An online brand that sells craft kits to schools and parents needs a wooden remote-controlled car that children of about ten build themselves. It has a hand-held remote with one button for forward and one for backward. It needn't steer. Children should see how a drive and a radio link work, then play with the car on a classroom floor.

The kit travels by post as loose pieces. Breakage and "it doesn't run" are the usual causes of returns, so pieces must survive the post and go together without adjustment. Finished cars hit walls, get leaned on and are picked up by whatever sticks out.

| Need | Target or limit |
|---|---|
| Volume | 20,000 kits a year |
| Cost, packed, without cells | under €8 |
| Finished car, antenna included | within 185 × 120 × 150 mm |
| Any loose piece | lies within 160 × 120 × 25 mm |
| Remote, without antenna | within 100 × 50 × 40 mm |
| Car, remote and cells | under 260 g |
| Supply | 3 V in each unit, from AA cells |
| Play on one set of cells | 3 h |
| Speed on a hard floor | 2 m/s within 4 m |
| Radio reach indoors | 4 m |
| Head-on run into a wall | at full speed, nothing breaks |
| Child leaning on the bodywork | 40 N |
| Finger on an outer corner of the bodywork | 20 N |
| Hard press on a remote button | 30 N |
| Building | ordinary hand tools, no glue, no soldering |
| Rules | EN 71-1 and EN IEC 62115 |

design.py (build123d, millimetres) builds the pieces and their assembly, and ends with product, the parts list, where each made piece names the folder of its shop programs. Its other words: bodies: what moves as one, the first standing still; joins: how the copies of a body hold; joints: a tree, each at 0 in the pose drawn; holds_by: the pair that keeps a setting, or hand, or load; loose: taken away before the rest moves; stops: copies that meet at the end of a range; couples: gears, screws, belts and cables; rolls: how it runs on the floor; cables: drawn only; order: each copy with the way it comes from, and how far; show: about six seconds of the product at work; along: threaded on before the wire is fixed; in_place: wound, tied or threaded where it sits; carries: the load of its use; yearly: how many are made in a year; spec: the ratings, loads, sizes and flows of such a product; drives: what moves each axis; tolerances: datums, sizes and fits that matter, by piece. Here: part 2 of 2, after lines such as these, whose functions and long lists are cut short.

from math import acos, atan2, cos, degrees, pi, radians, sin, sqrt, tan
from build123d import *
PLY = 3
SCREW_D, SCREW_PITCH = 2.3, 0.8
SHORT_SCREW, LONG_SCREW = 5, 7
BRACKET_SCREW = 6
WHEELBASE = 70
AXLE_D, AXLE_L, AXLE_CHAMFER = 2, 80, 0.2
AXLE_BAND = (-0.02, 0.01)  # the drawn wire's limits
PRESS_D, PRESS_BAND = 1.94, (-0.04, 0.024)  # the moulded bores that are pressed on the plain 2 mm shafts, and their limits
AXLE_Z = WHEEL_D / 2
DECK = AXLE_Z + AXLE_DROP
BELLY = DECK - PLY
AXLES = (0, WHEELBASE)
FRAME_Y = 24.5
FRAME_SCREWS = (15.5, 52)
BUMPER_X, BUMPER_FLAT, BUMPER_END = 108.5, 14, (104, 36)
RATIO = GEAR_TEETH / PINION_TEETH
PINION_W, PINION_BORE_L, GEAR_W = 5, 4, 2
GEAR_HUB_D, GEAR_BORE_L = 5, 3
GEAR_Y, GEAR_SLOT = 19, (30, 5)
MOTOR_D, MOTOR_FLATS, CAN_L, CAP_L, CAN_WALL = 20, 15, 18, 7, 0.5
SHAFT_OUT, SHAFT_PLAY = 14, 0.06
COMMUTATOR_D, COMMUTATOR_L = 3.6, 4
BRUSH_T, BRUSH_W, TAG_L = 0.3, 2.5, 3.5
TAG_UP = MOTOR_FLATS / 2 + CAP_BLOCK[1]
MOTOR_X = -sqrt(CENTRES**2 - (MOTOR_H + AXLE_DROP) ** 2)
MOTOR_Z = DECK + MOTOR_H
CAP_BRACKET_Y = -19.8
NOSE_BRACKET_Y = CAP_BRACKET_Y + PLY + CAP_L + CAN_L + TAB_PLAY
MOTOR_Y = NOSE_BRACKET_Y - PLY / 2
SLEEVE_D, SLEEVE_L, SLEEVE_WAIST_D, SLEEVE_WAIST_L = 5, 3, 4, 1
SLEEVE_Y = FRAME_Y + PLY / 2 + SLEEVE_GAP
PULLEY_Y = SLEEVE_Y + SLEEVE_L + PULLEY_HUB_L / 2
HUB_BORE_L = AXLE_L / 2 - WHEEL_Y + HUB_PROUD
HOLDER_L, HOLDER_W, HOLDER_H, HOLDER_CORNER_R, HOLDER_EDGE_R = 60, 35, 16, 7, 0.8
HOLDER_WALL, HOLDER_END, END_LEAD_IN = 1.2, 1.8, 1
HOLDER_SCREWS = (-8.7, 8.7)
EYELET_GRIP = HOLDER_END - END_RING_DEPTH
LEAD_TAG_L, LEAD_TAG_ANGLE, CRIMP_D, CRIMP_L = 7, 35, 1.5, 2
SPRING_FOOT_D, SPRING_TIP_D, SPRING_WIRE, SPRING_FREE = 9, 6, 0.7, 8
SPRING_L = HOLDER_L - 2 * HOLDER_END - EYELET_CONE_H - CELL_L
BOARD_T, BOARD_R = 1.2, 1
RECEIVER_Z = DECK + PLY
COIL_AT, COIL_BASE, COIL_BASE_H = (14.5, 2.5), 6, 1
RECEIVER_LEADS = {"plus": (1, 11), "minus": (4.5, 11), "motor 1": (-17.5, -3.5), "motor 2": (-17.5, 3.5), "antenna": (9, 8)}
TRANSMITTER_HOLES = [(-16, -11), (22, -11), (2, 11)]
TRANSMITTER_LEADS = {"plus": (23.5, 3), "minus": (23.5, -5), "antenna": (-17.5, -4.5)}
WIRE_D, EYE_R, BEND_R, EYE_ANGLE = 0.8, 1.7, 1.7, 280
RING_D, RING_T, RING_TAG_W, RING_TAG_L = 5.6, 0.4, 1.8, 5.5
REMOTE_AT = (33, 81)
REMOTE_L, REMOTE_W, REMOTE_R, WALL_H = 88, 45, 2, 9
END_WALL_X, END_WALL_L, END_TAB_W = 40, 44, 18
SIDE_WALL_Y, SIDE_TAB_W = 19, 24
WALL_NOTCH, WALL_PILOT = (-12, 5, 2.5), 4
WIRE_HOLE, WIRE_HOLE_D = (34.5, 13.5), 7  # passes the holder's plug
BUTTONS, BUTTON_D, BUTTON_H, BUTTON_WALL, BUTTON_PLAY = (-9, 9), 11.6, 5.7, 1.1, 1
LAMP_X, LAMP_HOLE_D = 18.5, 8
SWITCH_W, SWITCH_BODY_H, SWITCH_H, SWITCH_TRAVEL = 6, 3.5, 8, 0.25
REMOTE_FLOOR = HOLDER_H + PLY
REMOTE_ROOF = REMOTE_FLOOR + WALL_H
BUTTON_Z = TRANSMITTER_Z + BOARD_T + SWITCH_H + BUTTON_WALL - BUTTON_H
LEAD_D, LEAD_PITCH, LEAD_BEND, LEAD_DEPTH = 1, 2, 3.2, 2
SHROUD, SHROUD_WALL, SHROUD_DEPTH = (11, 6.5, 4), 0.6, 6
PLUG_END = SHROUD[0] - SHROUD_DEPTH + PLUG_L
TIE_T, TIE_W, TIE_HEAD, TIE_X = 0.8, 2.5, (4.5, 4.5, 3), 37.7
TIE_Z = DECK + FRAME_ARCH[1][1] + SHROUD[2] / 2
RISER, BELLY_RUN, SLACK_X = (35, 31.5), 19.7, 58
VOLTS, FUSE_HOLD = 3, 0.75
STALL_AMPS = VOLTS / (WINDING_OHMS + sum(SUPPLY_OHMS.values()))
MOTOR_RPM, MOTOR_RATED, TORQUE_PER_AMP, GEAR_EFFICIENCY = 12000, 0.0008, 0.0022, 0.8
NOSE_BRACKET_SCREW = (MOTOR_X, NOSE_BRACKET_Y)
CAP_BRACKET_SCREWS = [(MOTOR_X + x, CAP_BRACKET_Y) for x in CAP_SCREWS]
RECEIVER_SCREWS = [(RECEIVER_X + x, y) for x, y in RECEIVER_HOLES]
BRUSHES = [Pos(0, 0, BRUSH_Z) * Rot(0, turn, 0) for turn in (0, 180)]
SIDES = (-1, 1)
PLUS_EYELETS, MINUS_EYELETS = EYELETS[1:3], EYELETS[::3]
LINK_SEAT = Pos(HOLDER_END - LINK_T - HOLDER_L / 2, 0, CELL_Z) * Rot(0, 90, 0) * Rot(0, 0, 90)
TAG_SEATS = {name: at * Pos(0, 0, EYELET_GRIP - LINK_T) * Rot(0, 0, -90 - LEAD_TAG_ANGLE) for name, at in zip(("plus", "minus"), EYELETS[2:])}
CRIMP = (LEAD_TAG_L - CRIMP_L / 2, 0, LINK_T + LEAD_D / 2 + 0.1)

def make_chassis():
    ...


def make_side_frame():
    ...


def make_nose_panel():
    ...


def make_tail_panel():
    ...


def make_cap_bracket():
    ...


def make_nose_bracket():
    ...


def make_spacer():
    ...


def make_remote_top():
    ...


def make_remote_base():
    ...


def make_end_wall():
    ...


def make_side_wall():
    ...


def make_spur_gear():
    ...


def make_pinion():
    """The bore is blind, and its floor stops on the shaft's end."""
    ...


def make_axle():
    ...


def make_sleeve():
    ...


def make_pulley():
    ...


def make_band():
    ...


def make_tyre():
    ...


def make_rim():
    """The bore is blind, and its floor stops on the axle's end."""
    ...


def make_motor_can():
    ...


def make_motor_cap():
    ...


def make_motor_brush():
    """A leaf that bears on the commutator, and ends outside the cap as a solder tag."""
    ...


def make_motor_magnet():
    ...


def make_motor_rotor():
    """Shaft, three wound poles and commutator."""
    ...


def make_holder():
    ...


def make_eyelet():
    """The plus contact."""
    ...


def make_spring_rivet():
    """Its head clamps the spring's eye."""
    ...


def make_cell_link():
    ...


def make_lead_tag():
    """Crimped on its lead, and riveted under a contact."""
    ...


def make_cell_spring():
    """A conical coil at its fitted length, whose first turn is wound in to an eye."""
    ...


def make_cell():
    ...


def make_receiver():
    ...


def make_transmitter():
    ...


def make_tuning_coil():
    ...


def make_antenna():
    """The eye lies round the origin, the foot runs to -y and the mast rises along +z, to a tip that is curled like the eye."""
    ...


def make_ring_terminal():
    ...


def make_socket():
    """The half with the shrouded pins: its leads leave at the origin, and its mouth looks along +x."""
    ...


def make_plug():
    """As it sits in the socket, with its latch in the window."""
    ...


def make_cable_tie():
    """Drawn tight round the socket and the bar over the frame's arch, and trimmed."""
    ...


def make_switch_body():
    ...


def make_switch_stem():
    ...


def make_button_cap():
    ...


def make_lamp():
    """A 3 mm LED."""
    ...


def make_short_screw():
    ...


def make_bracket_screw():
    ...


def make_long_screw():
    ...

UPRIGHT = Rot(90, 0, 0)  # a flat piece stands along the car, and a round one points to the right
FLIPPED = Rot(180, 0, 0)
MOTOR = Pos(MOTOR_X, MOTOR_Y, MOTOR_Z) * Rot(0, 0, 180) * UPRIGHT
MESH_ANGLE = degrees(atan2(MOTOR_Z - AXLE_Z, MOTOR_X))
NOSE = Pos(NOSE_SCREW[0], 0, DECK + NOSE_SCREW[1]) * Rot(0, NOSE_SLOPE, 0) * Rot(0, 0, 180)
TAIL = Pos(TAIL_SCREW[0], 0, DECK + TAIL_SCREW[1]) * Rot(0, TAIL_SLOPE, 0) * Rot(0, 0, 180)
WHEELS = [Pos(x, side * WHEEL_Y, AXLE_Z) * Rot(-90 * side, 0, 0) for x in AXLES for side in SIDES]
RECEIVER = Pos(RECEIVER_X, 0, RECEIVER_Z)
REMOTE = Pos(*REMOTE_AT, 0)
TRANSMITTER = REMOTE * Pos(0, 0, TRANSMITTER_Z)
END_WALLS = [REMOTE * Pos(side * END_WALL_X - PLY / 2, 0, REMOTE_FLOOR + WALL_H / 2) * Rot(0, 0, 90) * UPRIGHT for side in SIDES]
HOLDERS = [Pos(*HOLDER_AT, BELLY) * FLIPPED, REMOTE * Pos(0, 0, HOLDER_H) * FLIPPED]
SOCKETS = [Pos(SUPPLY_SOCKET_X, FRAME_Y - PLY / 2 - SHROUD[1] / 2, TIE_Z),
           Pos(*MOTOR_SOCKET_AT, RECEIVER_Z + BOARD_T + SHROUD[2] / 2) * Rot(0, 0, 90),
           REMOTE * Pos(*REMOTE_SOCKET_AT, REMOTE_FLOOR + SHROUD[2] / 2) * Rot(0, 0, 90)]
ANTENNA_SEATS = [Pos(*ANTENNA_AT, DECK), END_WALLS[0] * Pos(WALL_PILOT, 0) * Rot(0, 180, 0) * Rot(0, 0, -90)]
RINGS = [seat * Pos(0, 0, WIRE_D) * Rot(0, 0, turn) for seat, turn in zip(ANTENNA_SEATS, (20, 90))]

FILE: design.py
if __name__ == "__main__":
    short_screw, long_screw, spacer = make_short_screw(), make_long_screw(), make_spacer()
    side_frame, end_wall, side_wall = make_side_frame(), make_end_wall(), make_side_wall()
    axle, sleeve, pulley, tyre, rim = make_axle(), make_sleeve(), make_pulley(), make_tyre(), make_rim()
    holder, eyelet, cell_link, cell_spring, cell = make_holder(), make_eyelet(), make_cell_link(), make_cell_spring(), make_cell()
    antenna, ring_terminal, magnet, brush = make_antenna(), make_ring_terminal(), make_motor_magnet(), make_motor_brush()
    switch_body, switch_stem, button_cap = make_switch_body(), make_switch_stem(), make_button_cap()
    spring_rivet, lead_tag, socket, plug = make_spring_rivet(), make_lead_tag(), make_socket(), make_plug()
    assembly = Compound(children=[
        Pos(0, 0, BELLY) * make_chassis(),  # Chassis-1
        *[Pos(0, side * FRAME_Y + PLY / 2, DECK) * UPRIGHT * side_frame for side in SIDES],  # Side frame
        NOSE * make_nose_panel(),  # Nose panel-1
        TAIL * make_tail_panel(),  # Tail panel-1
        Pos(MOTOR_X, CAP_BRACKET_Y + PLY / 2, DECK) * UPRIGHT * make_cap_bracket(),  # Cap bracket-1
        Pos(MOTOR_X, NOSE_BRACKET_Y + PLY / 2, DECK) * UPRIGHT * make_nose_bracket(),  # Nose bracket-1
        MOTOR * make_motor_can(),  # Motor can-1
        MOTOR * make_motor_cap(),  # Motor cap-1
        MOTOR * make_motor_rotor(),  # Motor rotor-1
        *[MOTOR * Pos(0, 0, -CAN_L / 2) * Rot(0, 0, turn) * magnet for turn in (0, 180)],  # Motor magnet
        *[MOTOR * place * brush for place in BRUSHES],  # Motor brush
        Pos(MOTOR_X, MOTOR_Y + SHAFT_OUT - PINION_BORE_L, MOTOR_Z) * UPRIGHT * Rot(0, 0, MESH_ANGLE) * FLIPPED * make_pinion(),  # Pinion-1
        Pos(0, GEAR_Y - GEAR_W / 2, AXLE_Z) * UPRIGHT * Rot(0, 0, MESH_ANGLE) * FLIPPED * make_spur_gear(),  # Spur gear-1
        *[Pos(x, 0, AXLE_Z) * UPRIGHT * axle for x in AXLES],  # Axle
        *[Pos(x, side * (SLEEVE_Y + SLEEVE_L / 2), AXLE_Z) * UPRIGHT * sleeve for x in AXLES for side in SIDES],  # Sleeve
        *[Pos(x, -PULLEY_Y, AXLE_Z) * UPRIGHT * pulley for x in AXLES],  # Pulley
        Pos(WHEELBASE / 2, -PULLEY_Y, AXLE_Z) * UPRIGHT * make_band(),  # Band-1
        *[place * tyre for place in WHEELS],  # Tyre
        *[place * rim for place in WHEELS],  # Rim
        RECEIVER * make_receiver(),  # Receiver-1
        RECEIVER * Pos(*COIL_AT, BOARD_T) * make_tuning_coil(),  # Tuning coil-1
        *[Pos(*at, DECK) * spacer for at in RECEIVER_SCREWS],  # Spacer
        *[REMOTE * Pos(*at, REMOTE_FLOOR) * spacer for at in TRANSMITTER_HOLES],  # Spacer
        *[seat * Pos(0, 0, WIRE_D / 2) * antenna for seat in ANTENNA_SEATS],  # Antenna
        *[place * ring_terminal for place in RINGS],  # Ring terminal
        *[place * holder for place in HOLDERS],  # Holder
        *[place * at * eyelet for place in HOLDERS for at in PLUS_EYELETS],  # Eyelet
        *[place * at * spring_rivet for place in HOLDERS for at in MINUS_EYELETS],  # Spring rivet
        *[place * LINK_SEAT * cell_link for place in HOLDERS],  # Cell link
        *[place * seat * lead_tag for place in HOLDERS for seat in TAG_SEATS.values()],  # Lead tag
        *[place * at * Pos(0, 0, EYELET_GRIP) * cell_spring for place in HOLDERS for at in MINUS_EYELETS],  # Cell spring
        *[place * at * Pos(0, 0, EYELET_GRIP + SPRING_L) * cell for place in HOLDERS for at in MINUS_EYELETS],  # Cell
        REMOTE * Pos(0, 0, HOLDER_H) * make_remote_base(),  # Remote base-1
        REMOTE * Pos(0, 0, REMOTE_ROOF) * make_remote_top(),  # Remote top-1
        *[place * end_wall for place in END_WALLS],  # End wall
        *[REMOTE * Pos(0, side * SIDE_WALL_Y + PLY / 2, REMOTE_FLOOR + WALL_H / 2) * UPRIGHT * side_wall for side in SIDES],  # Side wall
        TRANSMITTER * make_transmitter(),  # Transmitter-1
        *[TRANSMITTER * Pos(x, 0, BOARD_T) * Rot(0, 0, 90) * switch_body for x in BUTTONS],  # Switch body
        *[TRANSMITTER * Pos(x, 0, BOARD_T) * switch_stem for x in BUTTONS],  # Switch stem
        TRANSMITTER * Pos(LAMP_X, 0, BOARD_T) * make_lamp(),  # Lamp-1
        *[REMOTE * Pos(x, 0, BUTTON_Z) * button_cap for x in BUTTONS],  # Button cap
        *[place * socket for place in SOCKETS],  # Socket
        *[place * plug for place in SOCKETS],  # Plug
        Pos(TIE_X, FRAME_Y - SHROUD[1] / 2, TIE_Z) * make_cable_tie(),  # Cable tie-1
        Pos(*NOSE_BRACKET_SCREW, BELLY) * FLIPPED * make_bracket_screw(),  # Bracket screw-1
        *[Pos(*at, RECEIVER_Z + BOARD_T) * long_screw for at in RECEIVER_SCREWS],  # Long screw
        *[Pos(*at, BELLY) * FLIPPED * long_screw for at in CAP_BRACKET_SCREWS],  # Long screw
        *[Pos(x, side * FRAME_Y, BELLY) * FLIPPED * long_screw for side in SIDES for x in FRAME_SCREWS],  # Long screw
        *[TRANSMITTER * Pos(*at, BOARD_T) * long_screw for at in TRANSMITTER_HOLES],  # Long screw
        *[place * Pos(0, side * FRAME_Y, PLY) * long_screw for place in (NOSE, TAIL) for side in SIDES],  # Long screw
        *[place * Pos(x, 0, HOLDER_WALL) * short_screw for place in HOLDERS for x in HOLDER_SCREWS],  # Short screw
        *[place * Pos(0, 0, RING_T) * short_screw for place in RINGS],  # Short screw
        *[REMOTE * Pos(side * END_WALL_X, 0, HOLDER_H) * FLIPPED * short_screw for side in SIDES],  # Short screw
        *[REMOTE * Pos(side * END_WALL_X, 0, REMOTE_ROOF + PLY) * short_screw for side in SIDES],  # Short screw
    ])


def copies(piece, *numbers):
    return [f"{piece}-{n}" for n in numbers]


def put(names, way, travel):
    return {"put": names, "from": list(way), "travel": travel}


def point(place, *at):
    return list((place * Pos(*at)).position)


def way(place, *along):
    return list((place * Pos(*along)).position - place.position)


def made(folder, material, finish, **more):
    return {"folder": folder, "material": material, "finish": finish, **more}


def bought(name, material, finish, grams, **more):
    return {"bought": name, "material": material, "finish": finish, "grams": grams, **more}


def bought_screw(length, grams):
    thread = {"male": True, "d": SCREW_D, "pitch": -SCREW_PITCH, "from": [0, 0, 0], "to": [0, 0, -length]}
    return bought(f"flanged pan-head tapping screw {SCREW_D} x {length}, blunt point (type B)", "steel", "zinc steel", grams, threads=[thread])


def pressed_bore(z):
    """A hub's bore, gauged at this height."""
    return {"features": [{"at": [0, 0, z], "d": PRESS_D, "size": list(PRESS_BAND)}]}


def holder_parts(n):
    """The car's (1) or the remote's (2) holder, as it is bought."""
    pairs = [name for piece in ("Eyelet", "Spring rivet", "Cell spring", "Lead tag") for name in copies(piece, 2 * n - 1, 2 * n)]
    return [f"Holder-{n}", f"Cell link-{n}", *pairs]


def wheel_steps(n):
    outward = RIGHT if n % 2 else LEFT
    return [{"group": f"wheel {n}", "steps": [{"put": [f"Tyre-{n}"]}, put([f"Rim-{n}"], outward, 25)]}, put([f"@wheel {n}"], outward, 25)]


def axle_steps(n):
    """The right wheel pushes pulley and sleeve ahead of it until its bore bottoms; the axle then goes in until the sleeve meets the frame."""
    steps = [{"put": [f"Axle-{n}"]}, put([f"Sleeve-{2 * n - 1}"], RIGHT, 20), put([f"Pulley-{n}"], RIGHT, 20), *wheel_steps(2 * n - 1)]
    return [{"group": f"axle {n}", "steps": steps}, put([f"@axle {n}"], RIGHT, 90)]


def lead(body, colour, *corners):
    """A 0.14 mm2 stranded lead that runs from corner to corner, bent round at each."""
    corners, through = [Vector(*at) for at in corners], []
    headings = [(end - start).normalized() for start, end in zip(corners, corners[1:])]
    cuts = [0, *[LEAD_BEND * tan(radians(a.get_angle(b)) / 2) for a, b in zip(headings, headings[1:])], 0]
    for k, heading in enumerate(headings):
        first, last = corners[k] + heading * cuts[k], corners[k + 1] - heading * cuts[k + 1]
        straight = [first, last] if (last - first).dot(heading) > 0.3 else [first if cuts[k + 1] else last]
        through += [[body, list(at), list(heading)] for at in straight]
    return {"d": LEAD_D, "finish": f"{colour} plastic", "through": through}


def pole(socket, side, half):
    """Where a lead ends in a connector's socket or plug."""
    return point(socket, LEAD_DEPTH if half == "socket" else PLUG_END - LEAD_DEPTH, side * LEAD_PITCH / 2, 0)


def out_of_holder(holder, name):
    """From the crimp of its tag, a lead runs down the front wall and along the back, and leaves by the notch in the side."""
    x, y, z = point(TAG_SEATS[name], *CRIMP)
    level = HOLDER_WALL + (LEAD_D + 0.1) * (1.5 if name == "plus" else 0.5)
    return point(holder, x, y, z), point(holder, x, y - (z - level) / tan(radians(LEAD_TAG_ANGLE)), level)


def car_holder_lead(name, colour, side):
    """Back along the belly, away from the axle; up through the step's window, in under the frame's arch, and in a loop to the plug."""
    (tag, (x, y, z)), plug = out_of_holder(HOLDERS[0], name), pole(SOCKETS[0], side, "plug")
    riser, run, low = RISER[0] + side * LEAD_PITCH / 2, plug[1], DECK + LEAD_PITCH
    high = low + 2 * LEAD_BEND
    return lead("chassis", colour, tag, (x, y, z), (x, BELLY_RUN, z), (riser, BELLY_RUN, z), (riser, RISER[1], z), (riser, RISER[1], low), (riser, run, low),
                (SLACK_X + LEAD_BEND, run, low), (SLACK_X + LEAD_BEND, run, high), (SLACK_X - LEAD_BEND, run, high), (plug[0] + LEAD_DEPTH + 1, run, plug[2]), plug)


def receiver_supply_lead(name, colour, side):
    (x, y, z), pad = pole(SOCKETS[0], side, "socket"), point(RECEIVER, *RECEIVER_LEADS[name], BOARD_T)
    over = pad[2] + LEAD_BEND
    return lead("chassis", colour, (x, y, z), (x - LEAD_DEPTH - 1, y, z), (pad[0], y, over), (*pad[:2], over), pad)


def receiver_motor_lead(name, colour, side):
    (x, y, z), pad = pole(SOCKETS[1], side, "plug"), point(RECEIVER, *RECEIVER_LEADS[name], BOARD_T)
    turn, over = y + LEAD_DEPTH + LEAD_BEND, z + 2 * LEAD_BEND
    return lead("chassis", colour, pad, (*pad[:2], over), (x, turn, over), (x, turn, z), (x, y, z))


def motor_lead(colour, brush, side):
    """The rear tag's lead passes beside the front tag."""
    tag, (x, y, z) = point(MOTOR * brush, (COMMUTATOR_D + TAG_L) / 2, TAG_UP + BRUSH_T + LEAD_D / 2, 0), pole(SOCKETS[1], side, "socket")
    run = tag[1] - (BRUSH_W if tag[0] < MOTOR_X else -1)
    return lead("chassis", colour, tag, (tag[0] + TAG_L, run, tag[2]), (x, run, tag[2]), (x, run, z), (x, y, z))


def car_antenna_lead():
    pad, tag = point(RECEIVER, *RECEIVER_LEADS["antenna"], BOARD_T), [point(RINGS[0], x, 0, RING_T + LEAD_D / 2) for x in (RING_TAG_L - 1, RING_TAG_L + LEAD_BEND)]
    over = pad[2] + LEAD_BEND + 1.5
    return lead("chassis", "white", pad, (*pad[:2], over), (pad[0], -5, over), (*tag[1][:2], over), *reversed(tag))


def remote_holder_lead(name, colour, side):
    """Round the holder's corner, and up through the hole in the base to the plug."""
    (tag, (x, y, z)), plug = out_of_holder(HOLDERS[1], name), pole(SOCKETS[2], side, "plug")
    wide, hole = REMOTE_AT[1] + HOLDER_W / 2 + LEAD_BEND + LEAD_D, REMOTE_AT[1] + WIRE_HOLE[1]
    return lead("remote", colour, tag, (x, y, z), (x, wide, z), (plug[0], wide, z), (plug[0], hole, z), (plug[0], hole, plug[2]), plug)


def transmitter_supply_lead(name, colour, side):
    (x, y, z), pad = pole(SOCKETS[2], side, "socket"), point(TRANSMITTER, *TRANSMITTER_LEADS[name], BOARD_T)
    turn, over, run = y - LEAD_DEPTH - LEAD_BEND - LEAD_PITCH * (1 - side) / 2, pad[2] + LEAD_BEND, pad[0] + 2 * LEAD_BEND + side - 1
    return lead("remote", colour, (x, y, z), (x, turn, z), (run, turn, over), (*pad[:2], over), pad)


def remote_antenna_lead():
    pad, tag = point(TRANSMITTER, *TRANSMITTER_LEADS["antenna"], BOARD_T), point(RINGS[1], RING_TAG_L - 1, 0, RING_T + LEAD_D / 2)
    over = pad[2] + LEAD_BEND
    notch = [point(REMOTE, x - END_WALL_X, WALL_NOTCH[0], over) for x in (2 * LEAD_BEND, -LEAD_BEND - 0.5)]
    return lead("remote", "white", pad, (*pad[:2], over), *notch, tag)


UP, DOWN, LEFT, RIGHT, FRONT, BACK = (0, 0, 1), (0, 0, -1), (0, 1, 0), (0, -1, 0), (1, 0, 0), (-1, 0, 0)
WOOD = "plywood"
MOTOR_UNIT = "brushed DC can motor, size 130, 3 V 1.5 W, 12000 rpm, long shaft, on leads"
SWITCH_UNIT = "tactile switch 6 x 6 x 8, 50 mA, 1.6 N, with its return spring"
HOLDER_UNIT = f"battery holder 2 x AA on leads, with riveted nickel-plated contacts and conical springs, {SPRING_FREE} free, 2 N/mm"
SUPPLY_LEADS = [("plus", "red", 1), ("minus", "black", -1)]
MOTOR_PARTS = ["Motor can-1", "Motor cap-1", "Motor rotor-1", *copies("Motor magnet", 1, 2), *copies("Motor brush", 1, 2)]
REMOTE_PARTS = ["Remote base-1", "Remote top-1", *copies("End wall", 1, 2), *copies("Side wall", 1, 2), "Transmitter-1", "Lamp-1",
                *copies("Switch body", 1, 2), *copies("Spacer", 5, 6, 7),
                "Antenna-2", "Ring terminal-2", *holder_parts(2), *copies("Cell", 3, 4), "Socket-3", "Plug-3",
                *copies("Long screw", 11, 12, 13), *copies("Short screw", 3, 4, 6, 7, 8, 9, 10)]

product = {
    "name": "Plywood radio-controlled racing car with its remote",
    "yearly": 20000,
    "pieces": {
        "Chassis": made("chassis", "plywood", WOOD),
        "Side frame": made("side_frame", "plywood", WOOD),
        "Nose panel": made("nose_panel", "plywood", WOOD),
        "Tail panel": made("tail_panel", "plywood", WOOD),
        "Cap bracket": made("cap_bracket", "plywood", WOOD),
        "Nose bracket": made("nose_bracket", "plywood", WOOD),
        "Spacer": made("spacer", "plywood", WOOD),
        "Remote base": made("remote_base", "plywood", WOOD),
        "Remote top": made("remote_top", "plywood", WOOD),
        "End wall": made("end_wall", "plywood", WOOD),
        "Side wall": made("side_wall", "plywood", WOOD),
        "Pinion": made("pinion", "PA6", "white plastic"),
        "Spur gear": made("spur_gear", "acetal (POM)", "#e0951e plastic"),
        "Axle": made("axle", "stainless steel 1.4310, spring-hard", "stainless steel"),
        "Sleeve": made("sleeve", "PP", "#dcc23c plastic"),
        "Pulley": made("pulley", "acetal (POM)", "#d4d6da plastic"),
        "Tyre": made("tyre", "PP", "black plastic"),
        "Rim": made("rim", "PP", "#c9ccd1 plastic"),
        "Antenna": made("antenna", "stainless steel 304", "stainless steel"),
        "Button cap": made("button_cap", "PP", "#c41230 plastic"),
        "Receiver": made("receiver", "FR4", "#c8603c plastic"),
        "Transmitter": made("transmitter", "FR4", "#c8603c plastic"),
        "Motor can": bought(MOTOR_UNIT, "steel", "zinc steel", 6),
        "Motor cap": bought(MOTOR_UNIT, "PA6", "#9aa51e plastic", 1),
        "Motor rotor": bought(MOTOR_UNIT, "steel", "steel", 6),
        "Motor magnet": bought(MOTOR_UNIT, "ferrite", "dark grey plastic", 2.2),
        "Motor brush": bought(MOTOR_UNIT, "phosphor bronze", "tin", 0.08),
        "Holder": bought(HOLDER_UNIT, "PP", "black plastic", 5),
        "Eyelet": bought(HOLDER_UNIT, "brass", "nickel", 0.2),
        "Spring rivet": bought(HOLDER_UNIT, "brass", "nickel", 0.25),
        "Cell link": bought(HOLDER_UNIT, "brass", "nickel", 0.25),
        "Lead tag": bought(HOLDER_UNIT, "brass", "tin", 0.07),
        "Cell spring": bought(HOLDER_UNIT, "spring steel", "nickel", 0.3),
        "Band": bought("rubber band 1.1 x 1.1, 50 mm across unstretched", "rubber", "#d9b65c rubber", 0.2),
        "Cell": {"bought": "CELL AA", "grams": 23},
        "Tuning coil": bought("tuning coil 0.7 uH, 0.55 to 0.8 by its ferrite core, 27 MHz", "PA6", "#b9b9bd plastic", 0.3),
        "Ring terminal": bought("ring terminal 2.5, solder tag", "brass", "tin", 0.08),
        "Switch body": bought(SWITCH_UNIT, "PA6", "black plastic", 0.25),
        "Switch stem": bought(SWITCH_UNIT, "PA6", "black plastic", 0.06),
        "Lamp": bought("3 mm red LED 2 V 5 mA", "epoxy", "#e04a3a plastic", 0.1),
        "Socket": bought("keyed wire-to-wire connector, 2 poles, 2 mm pitch, 2 A: socket with crimped pins", "PA6", "white plastic", 0.25),
        "Plug": bought("keyed wire-to-wire connector, 2 poles, 2 mm pitch, 2 A: plug with crimped contacts", "PA6", "white plastic", 0.15),
        "Cable tie": bought("cable tie 2.5 x 80", "PA6", "white plastic", 0.1),
        "Long screw": bought_screw(LONG_SCREW, 0.25),
        "Bracket screw": bought_screw(BRACKET_SCREW, 0.22),
        "Short screw": bought_screw(SHORT_SCREW, 0.2),
    },
    "bodies": {
        "chassis": ["Chassis-1"],
        "rear axle": ["Axle-1", "Spur gear-1", "Pulley-1", *copies("Sleeve", 1, 2), *copies("Rim", 1, 2), *copies("Tyre", 1, 2)],
        "front axle": ["Axle-2", "Pulley-2", *copies("Sleeve", 3, 4), *copies("Rim", 3, 4), *copies("Tyre", 3, 4)],
        "rotor": ["Motor rotor-1", "Pinion-1"],
        "remote": REMOTE_PARTS,
        "forward button": ["Switch stem-1", "Button cap-1"],
        "reverse button": ["Switch stem-2", "Button cap-2"],
    },
    "joins": [
        ["Pinion-1", "Motor rotor-1", "press"],
        ["Motor can-1", "Nose bracket-1", "press"],
        ["Motor cap-1", "Cap bracket-1", "press"],
        ["Spur gear-1", "Axle-1", "press"],
        *[[f"Pulley-{n}", f"Axle-{n}", "press"] for n in (1, 2)],
        *[[f"{piece}-{n}", f"Axle-{(n + 1) // 2}", "press"] for piece in ("Sleeve", "Rim") for n in (1, 2, 3, 4)],
        *[[f"Rim-{n}", f"Tyre-{n}", "snap"] for n in (1, 2, 3, 4)],
        *[[f"Cell-{n + 1}", f"Holder-{n // 2 + 1}", "snap"] for n in range(4)],
        *[[f"Plug-{n}", f"Socket-{n}", "snap"] for n in (1, 2, 3)],
        *[["Cable tie-1", part, "tie"] for part in ("Socket-1", "Side frame-2")],
        ["Tuning coil-1", "Receiver-1", "solder"],
        *[[part, "Transmitter-1", "solder"] for part in ("Switch body-1", "Switch body-2", "Lamp-1")],
        *[[f"Button cap-{n}", f"Switch stem-{n}", "press"] for n in (1, 2)],
    ],
    "tolerances": {
        "Pinion": pressed_bore(PINION_BORE_L / 2),
        "Spur gear": pressed_bore(GEAR_BORE_L / 2),
        "Pulley": pressed_bore(0),
        "Sleeve": pressed_bore(0),
        "Rim": pressed_bore(HUB_BORE_L / 2),
        "Axle": {"features": [{"at": [AXLE_D / 2, 0, 0], "size": list(AXLE_BAND)}]},
    },
    "joints": [
        *[{"name": name, "type": "hinge", "on": "chassis", "moves": name, "at": [x, 0, AXLE_Z], "axis": LEFT} for name, x in zip(("rear axle", "front axle"), AXLES)],
        {"name": "motor", "type": "hinge", "on": "chassis", "moves": "rotor", "at": [MOTOR_X, 0, MOTOR_Z], "axis": LEFT},
        # Nothing joins the remote to the car: it is picked up by hand, and stays behind when the car runs
        {"name": "remote", "type": "slide", "on": "chassis", "moves": "remote", "at": point(REMOTE, 0, 0, 0), "axis": UP, "range": [0, 60], "loose": True},
        *[{"name": name, "type": "slide", "on": "remote", "moves": f"{name} button", "at": point(REMOTE, x, 0, BUTTON_Z), "axis": DOWN,
           "range": [0, SWITCH_TRAVEL], "holds_by": [f"Switch body-{n}", f"Switch stem-{n}"]} for n, name, x in zip((1, 2), ("forward", "reverse"), BUTTONS)],
    ],
    "stops": [{"joint": name, "at": end, "between": [f"Switch stem-{n}", f"Switch body-{n}"]} for n, name in ((1, "forward"), (2, "reverse")) for end in (0, SWITCH_TRAVEL)],
    "couples": [
        {"follows": "motor", "drive": "rear axle", "ratio": -RATIO, "between": ["Pinion-1", "Spur gear-1"]},
        {"follows": "front axle", "drive": "rear axle", "between": ["Pulley-2", "Pulley-1"], "belt": "Band-1"},
    ],
    # speed is the free speed; on the floor friction and the cells' sag take a fifth or more of it
    "drives": [{"joint": "rear axle", "by": ["Motor can-1", "Motor rotor-1"], "rated": MOTOR_RATED * RATIO * GEAR_EFFICIENCY,
                "peak": STALL_AMPS * TORQUE_PER_AMP * RATIO * GEAR_EFFICIENCY, "speed": 6 * MOTOR_RPM / RATIO, "brake": False}],
    "rolls": {"along": FRONT, "wheels": [["rear axle", *copies("Tyre", 1, 2)], ["front axle", *copies("Tyre", 3, 4)]], "driven_by": "rear axle"},
    # Car rail: two AA cells, 3 V, up to 0.5 A running and about 1 A at a start or stall; red and black from the holder's tags, by the 2 A plug that is
    # tied to the left frame, to the receiver. There is no power switch: the receiver listens on 2 mA, and a cell is taken out after play.
    # Motor: the receiver's four-MOSFET bridge (5 A), by green and yellow and a 2 A plug to the brush tags. It is off unless a command is heard.
    # The bridge's resettable fuse holds 0.75 A, for running to and fro, and trips at 1.5 on shorted motor leads or reversed cells.
    # A stalled motor is fed only while a button is held, and for 8 s at most: the receiver's timer then cuts the bridge until the button is let go.
    # The radio is fed ahead of the fuse, through 47 ohms.
    # Remote rail: two AA cells, 3 V, 20 mA while a button is held; red and black by a 2 A plug to the transmitter's 0.2 A resettable fuse, buttons and lamp.
    # Antennas: a white lead from each board to the ring terminal under the antenna's screw.
    # There is no brake, encoder or stop button: letting go of the button cuts the drive.
    # The holder's lead and the receiver's motor lead both end in a plug, so the cells can't be joined to the bridge's output.
    "cables": [
        *[run(*wire) for run in (car_holder_lead, receiver_supply_lead, remote_holder_lead, transmitter_supply_lead) for wire in SUPPLY_LEADS],
        receiver_motor_lead("motor 1", "green", -1),
        receiver_motor_lead("motor 2", "yellow", 1),
        motor_lead("green", BRUSHES[0], -1),
        motor_lead("yellow", BRUSHES[1], 1),
        car_antenna_lead(),
        remote_antenna_lead(),
    ],
    "order": [
        {"put": ["Chassis-1"]},
        put(copies("Spacer", 1, 2, 3, 4), UP, 10),
        {"group": "receiver", "steps": [{"put": ["Receiver-1"]}, put(["Tuning coil-1"], UP, 10)]},
        put(["@receiver"], UP, 15),
        put(copies("Long screw", 1, 2, 3, 4), UP, 12),
        {"group": "motor unit", "steps": [{"put": MOTOR_PARTS}, put(["Cap bracket-1"], RIGHT, 8), put(["Nose bracket-1"], LEFT, 15), put(["Pinion-1"], LEFT, 10)]},
        put(["@motor unit"], UP, 25),
        put(["Bracket screw-1", *copies("Long screw", 5, 6)], DOWN, 12),
        put(["Socket-2"], UP, 15),
        put(["Plug-2"], LEFT, 8),
        put(holder_parts(1), DOWN, 15),
        put(copies("Short screw", 1, 2), DOWN, 25),
        put(["Antenna-1"], UP, 15),
        put(["Ring terminal-1"], UP, 15),
        put(["Short screw-5"], UP, 15),
        put(copies("Side frame", 1, 2), UP, 40),
        put(copies("Long screw", 7, 8, 9, 10), DOWN, 12),
        put(["Socket-1"], UP, 20),
        {"put": ["Cable tie-1"], "in_place": "tied"},
        put(["Plug-1"], FRONT, 8),
        put(["Spur gear-1"], (-MOTOR_X / 8, 0, AXLE_Z - MOTOR_Z), 25),  # its hub bears on the left lug while the axle is pushed through
        *axle_steps(1),
        *axle_steps(2),
        put(copies("Sleeve", 2, 4), LEFT, 20),  # pushed up to a gauge on the frame, as thick as the axle's end float
        *wheel_steps(2),
        *wheel_steps(4),
        {"put": ["Band-1"], "in_place": "wound"},  # an endless band, stretched over antenna and wheels onto the pulleys
        put(["Nose panel-1"], way(NOSE, *UP), 20),
        put(copies("Long screw", 14, 15), way(NOSE, *UP), 12),
        put(["Tail panel-1"], way(TAIL, *UP), 20),
        put(copies("Long screw", 16, 17), way(TAIL, *UP), 12),
        put(copies("Cell", 1, 2), DOWN, 20),
        {"group": "transmitter", "steps": [
            {"put": ["Transmitter-1"]},
            *[put([f"Switch body-{n}", f"Switch stem-{n}"], UP, 10) for n in (1, 2)],
            put(["Lamp-1"], UP, 10),
        ]},
        {"group": "remote", "steps": [
            {"put": ["Remote base-1"]},
            put(copies("Spacer", 5, 6, 7), UP, 10),
            put(["@transmitter"], UP, 15),
            put(copies("Long screw", 11, 12, 13), UP, 15),
            put(holder_parts(2), DOWN, 15),
            put(copies("Short screw", 3, 4), DOWN, 25),
            put(["Socket-3"], UP, 15),
            put(["Plug-3"], LEFT, 8),
            put(copies("Button cap", 1, 2), UP, 10),
            put(copies("End wall", 1, 2), UP, 15),
            put(copies("Short screw", 7, 8), DOWN, 25),
            put(copies("Side wall", 1, 2), UP, 15),
            put(["Antenna-2"], BACK, 15),
            put(["Ring terminal-2"], BACK, 15),
            put(["Short screw-6"], BACK, 15),
            put(["Remote top-1"], UP, 15),
            put(copies("Short screw", 9, 10), UP, 10),
            put(copies("Cell", 3, 4), DOWN, 20),
        ]},
        put(["@remote"], LEFT, 30),
    ],
    "show": [
        {"move": {"remote": 60}, "seconds": 0.6},
        {"move": {"forward": SWITCH_TRAVEL}, "seconds": 0.3},
        {"move": {"rear axle": 720}, "seconds": 2.4},
        {"move": {"forward": 0, "reverse": SWITCH_TRAVEL}, "seconds": 0.5},
        {"move": {"rear axle": 0}, "seconds": 2.4},
        {"move": {"reverse": 0}, "seconds": 0.3},
    ],
    "carries": [{"on": ["Nose panel-1", "Tail panel-1"], "newtons": 40}],  # a child leaning on the car
    "spec": {
        "volts": VOLTS, "watts": 1.5, "run_hours": 3,
        "grams": 235,  # estimated, for car, remote and four cells
        "loads": [
            {"on": "Chassis-1", "newtons": 600, "way": BACK, "at": [BUMPER_X, 0, DECK - PLY / 2]},  # 145 g into a wall at 2.5 m/s, with 1.5 of give
            {"on": "Tail panel-1", "newtons": 20, "way": DOWN, "at": point(TAIL, 48, 48, PLY)},  # a finger on a wing tip
            {"joint": "forward", "newtons": 30},
        ],
    },
}
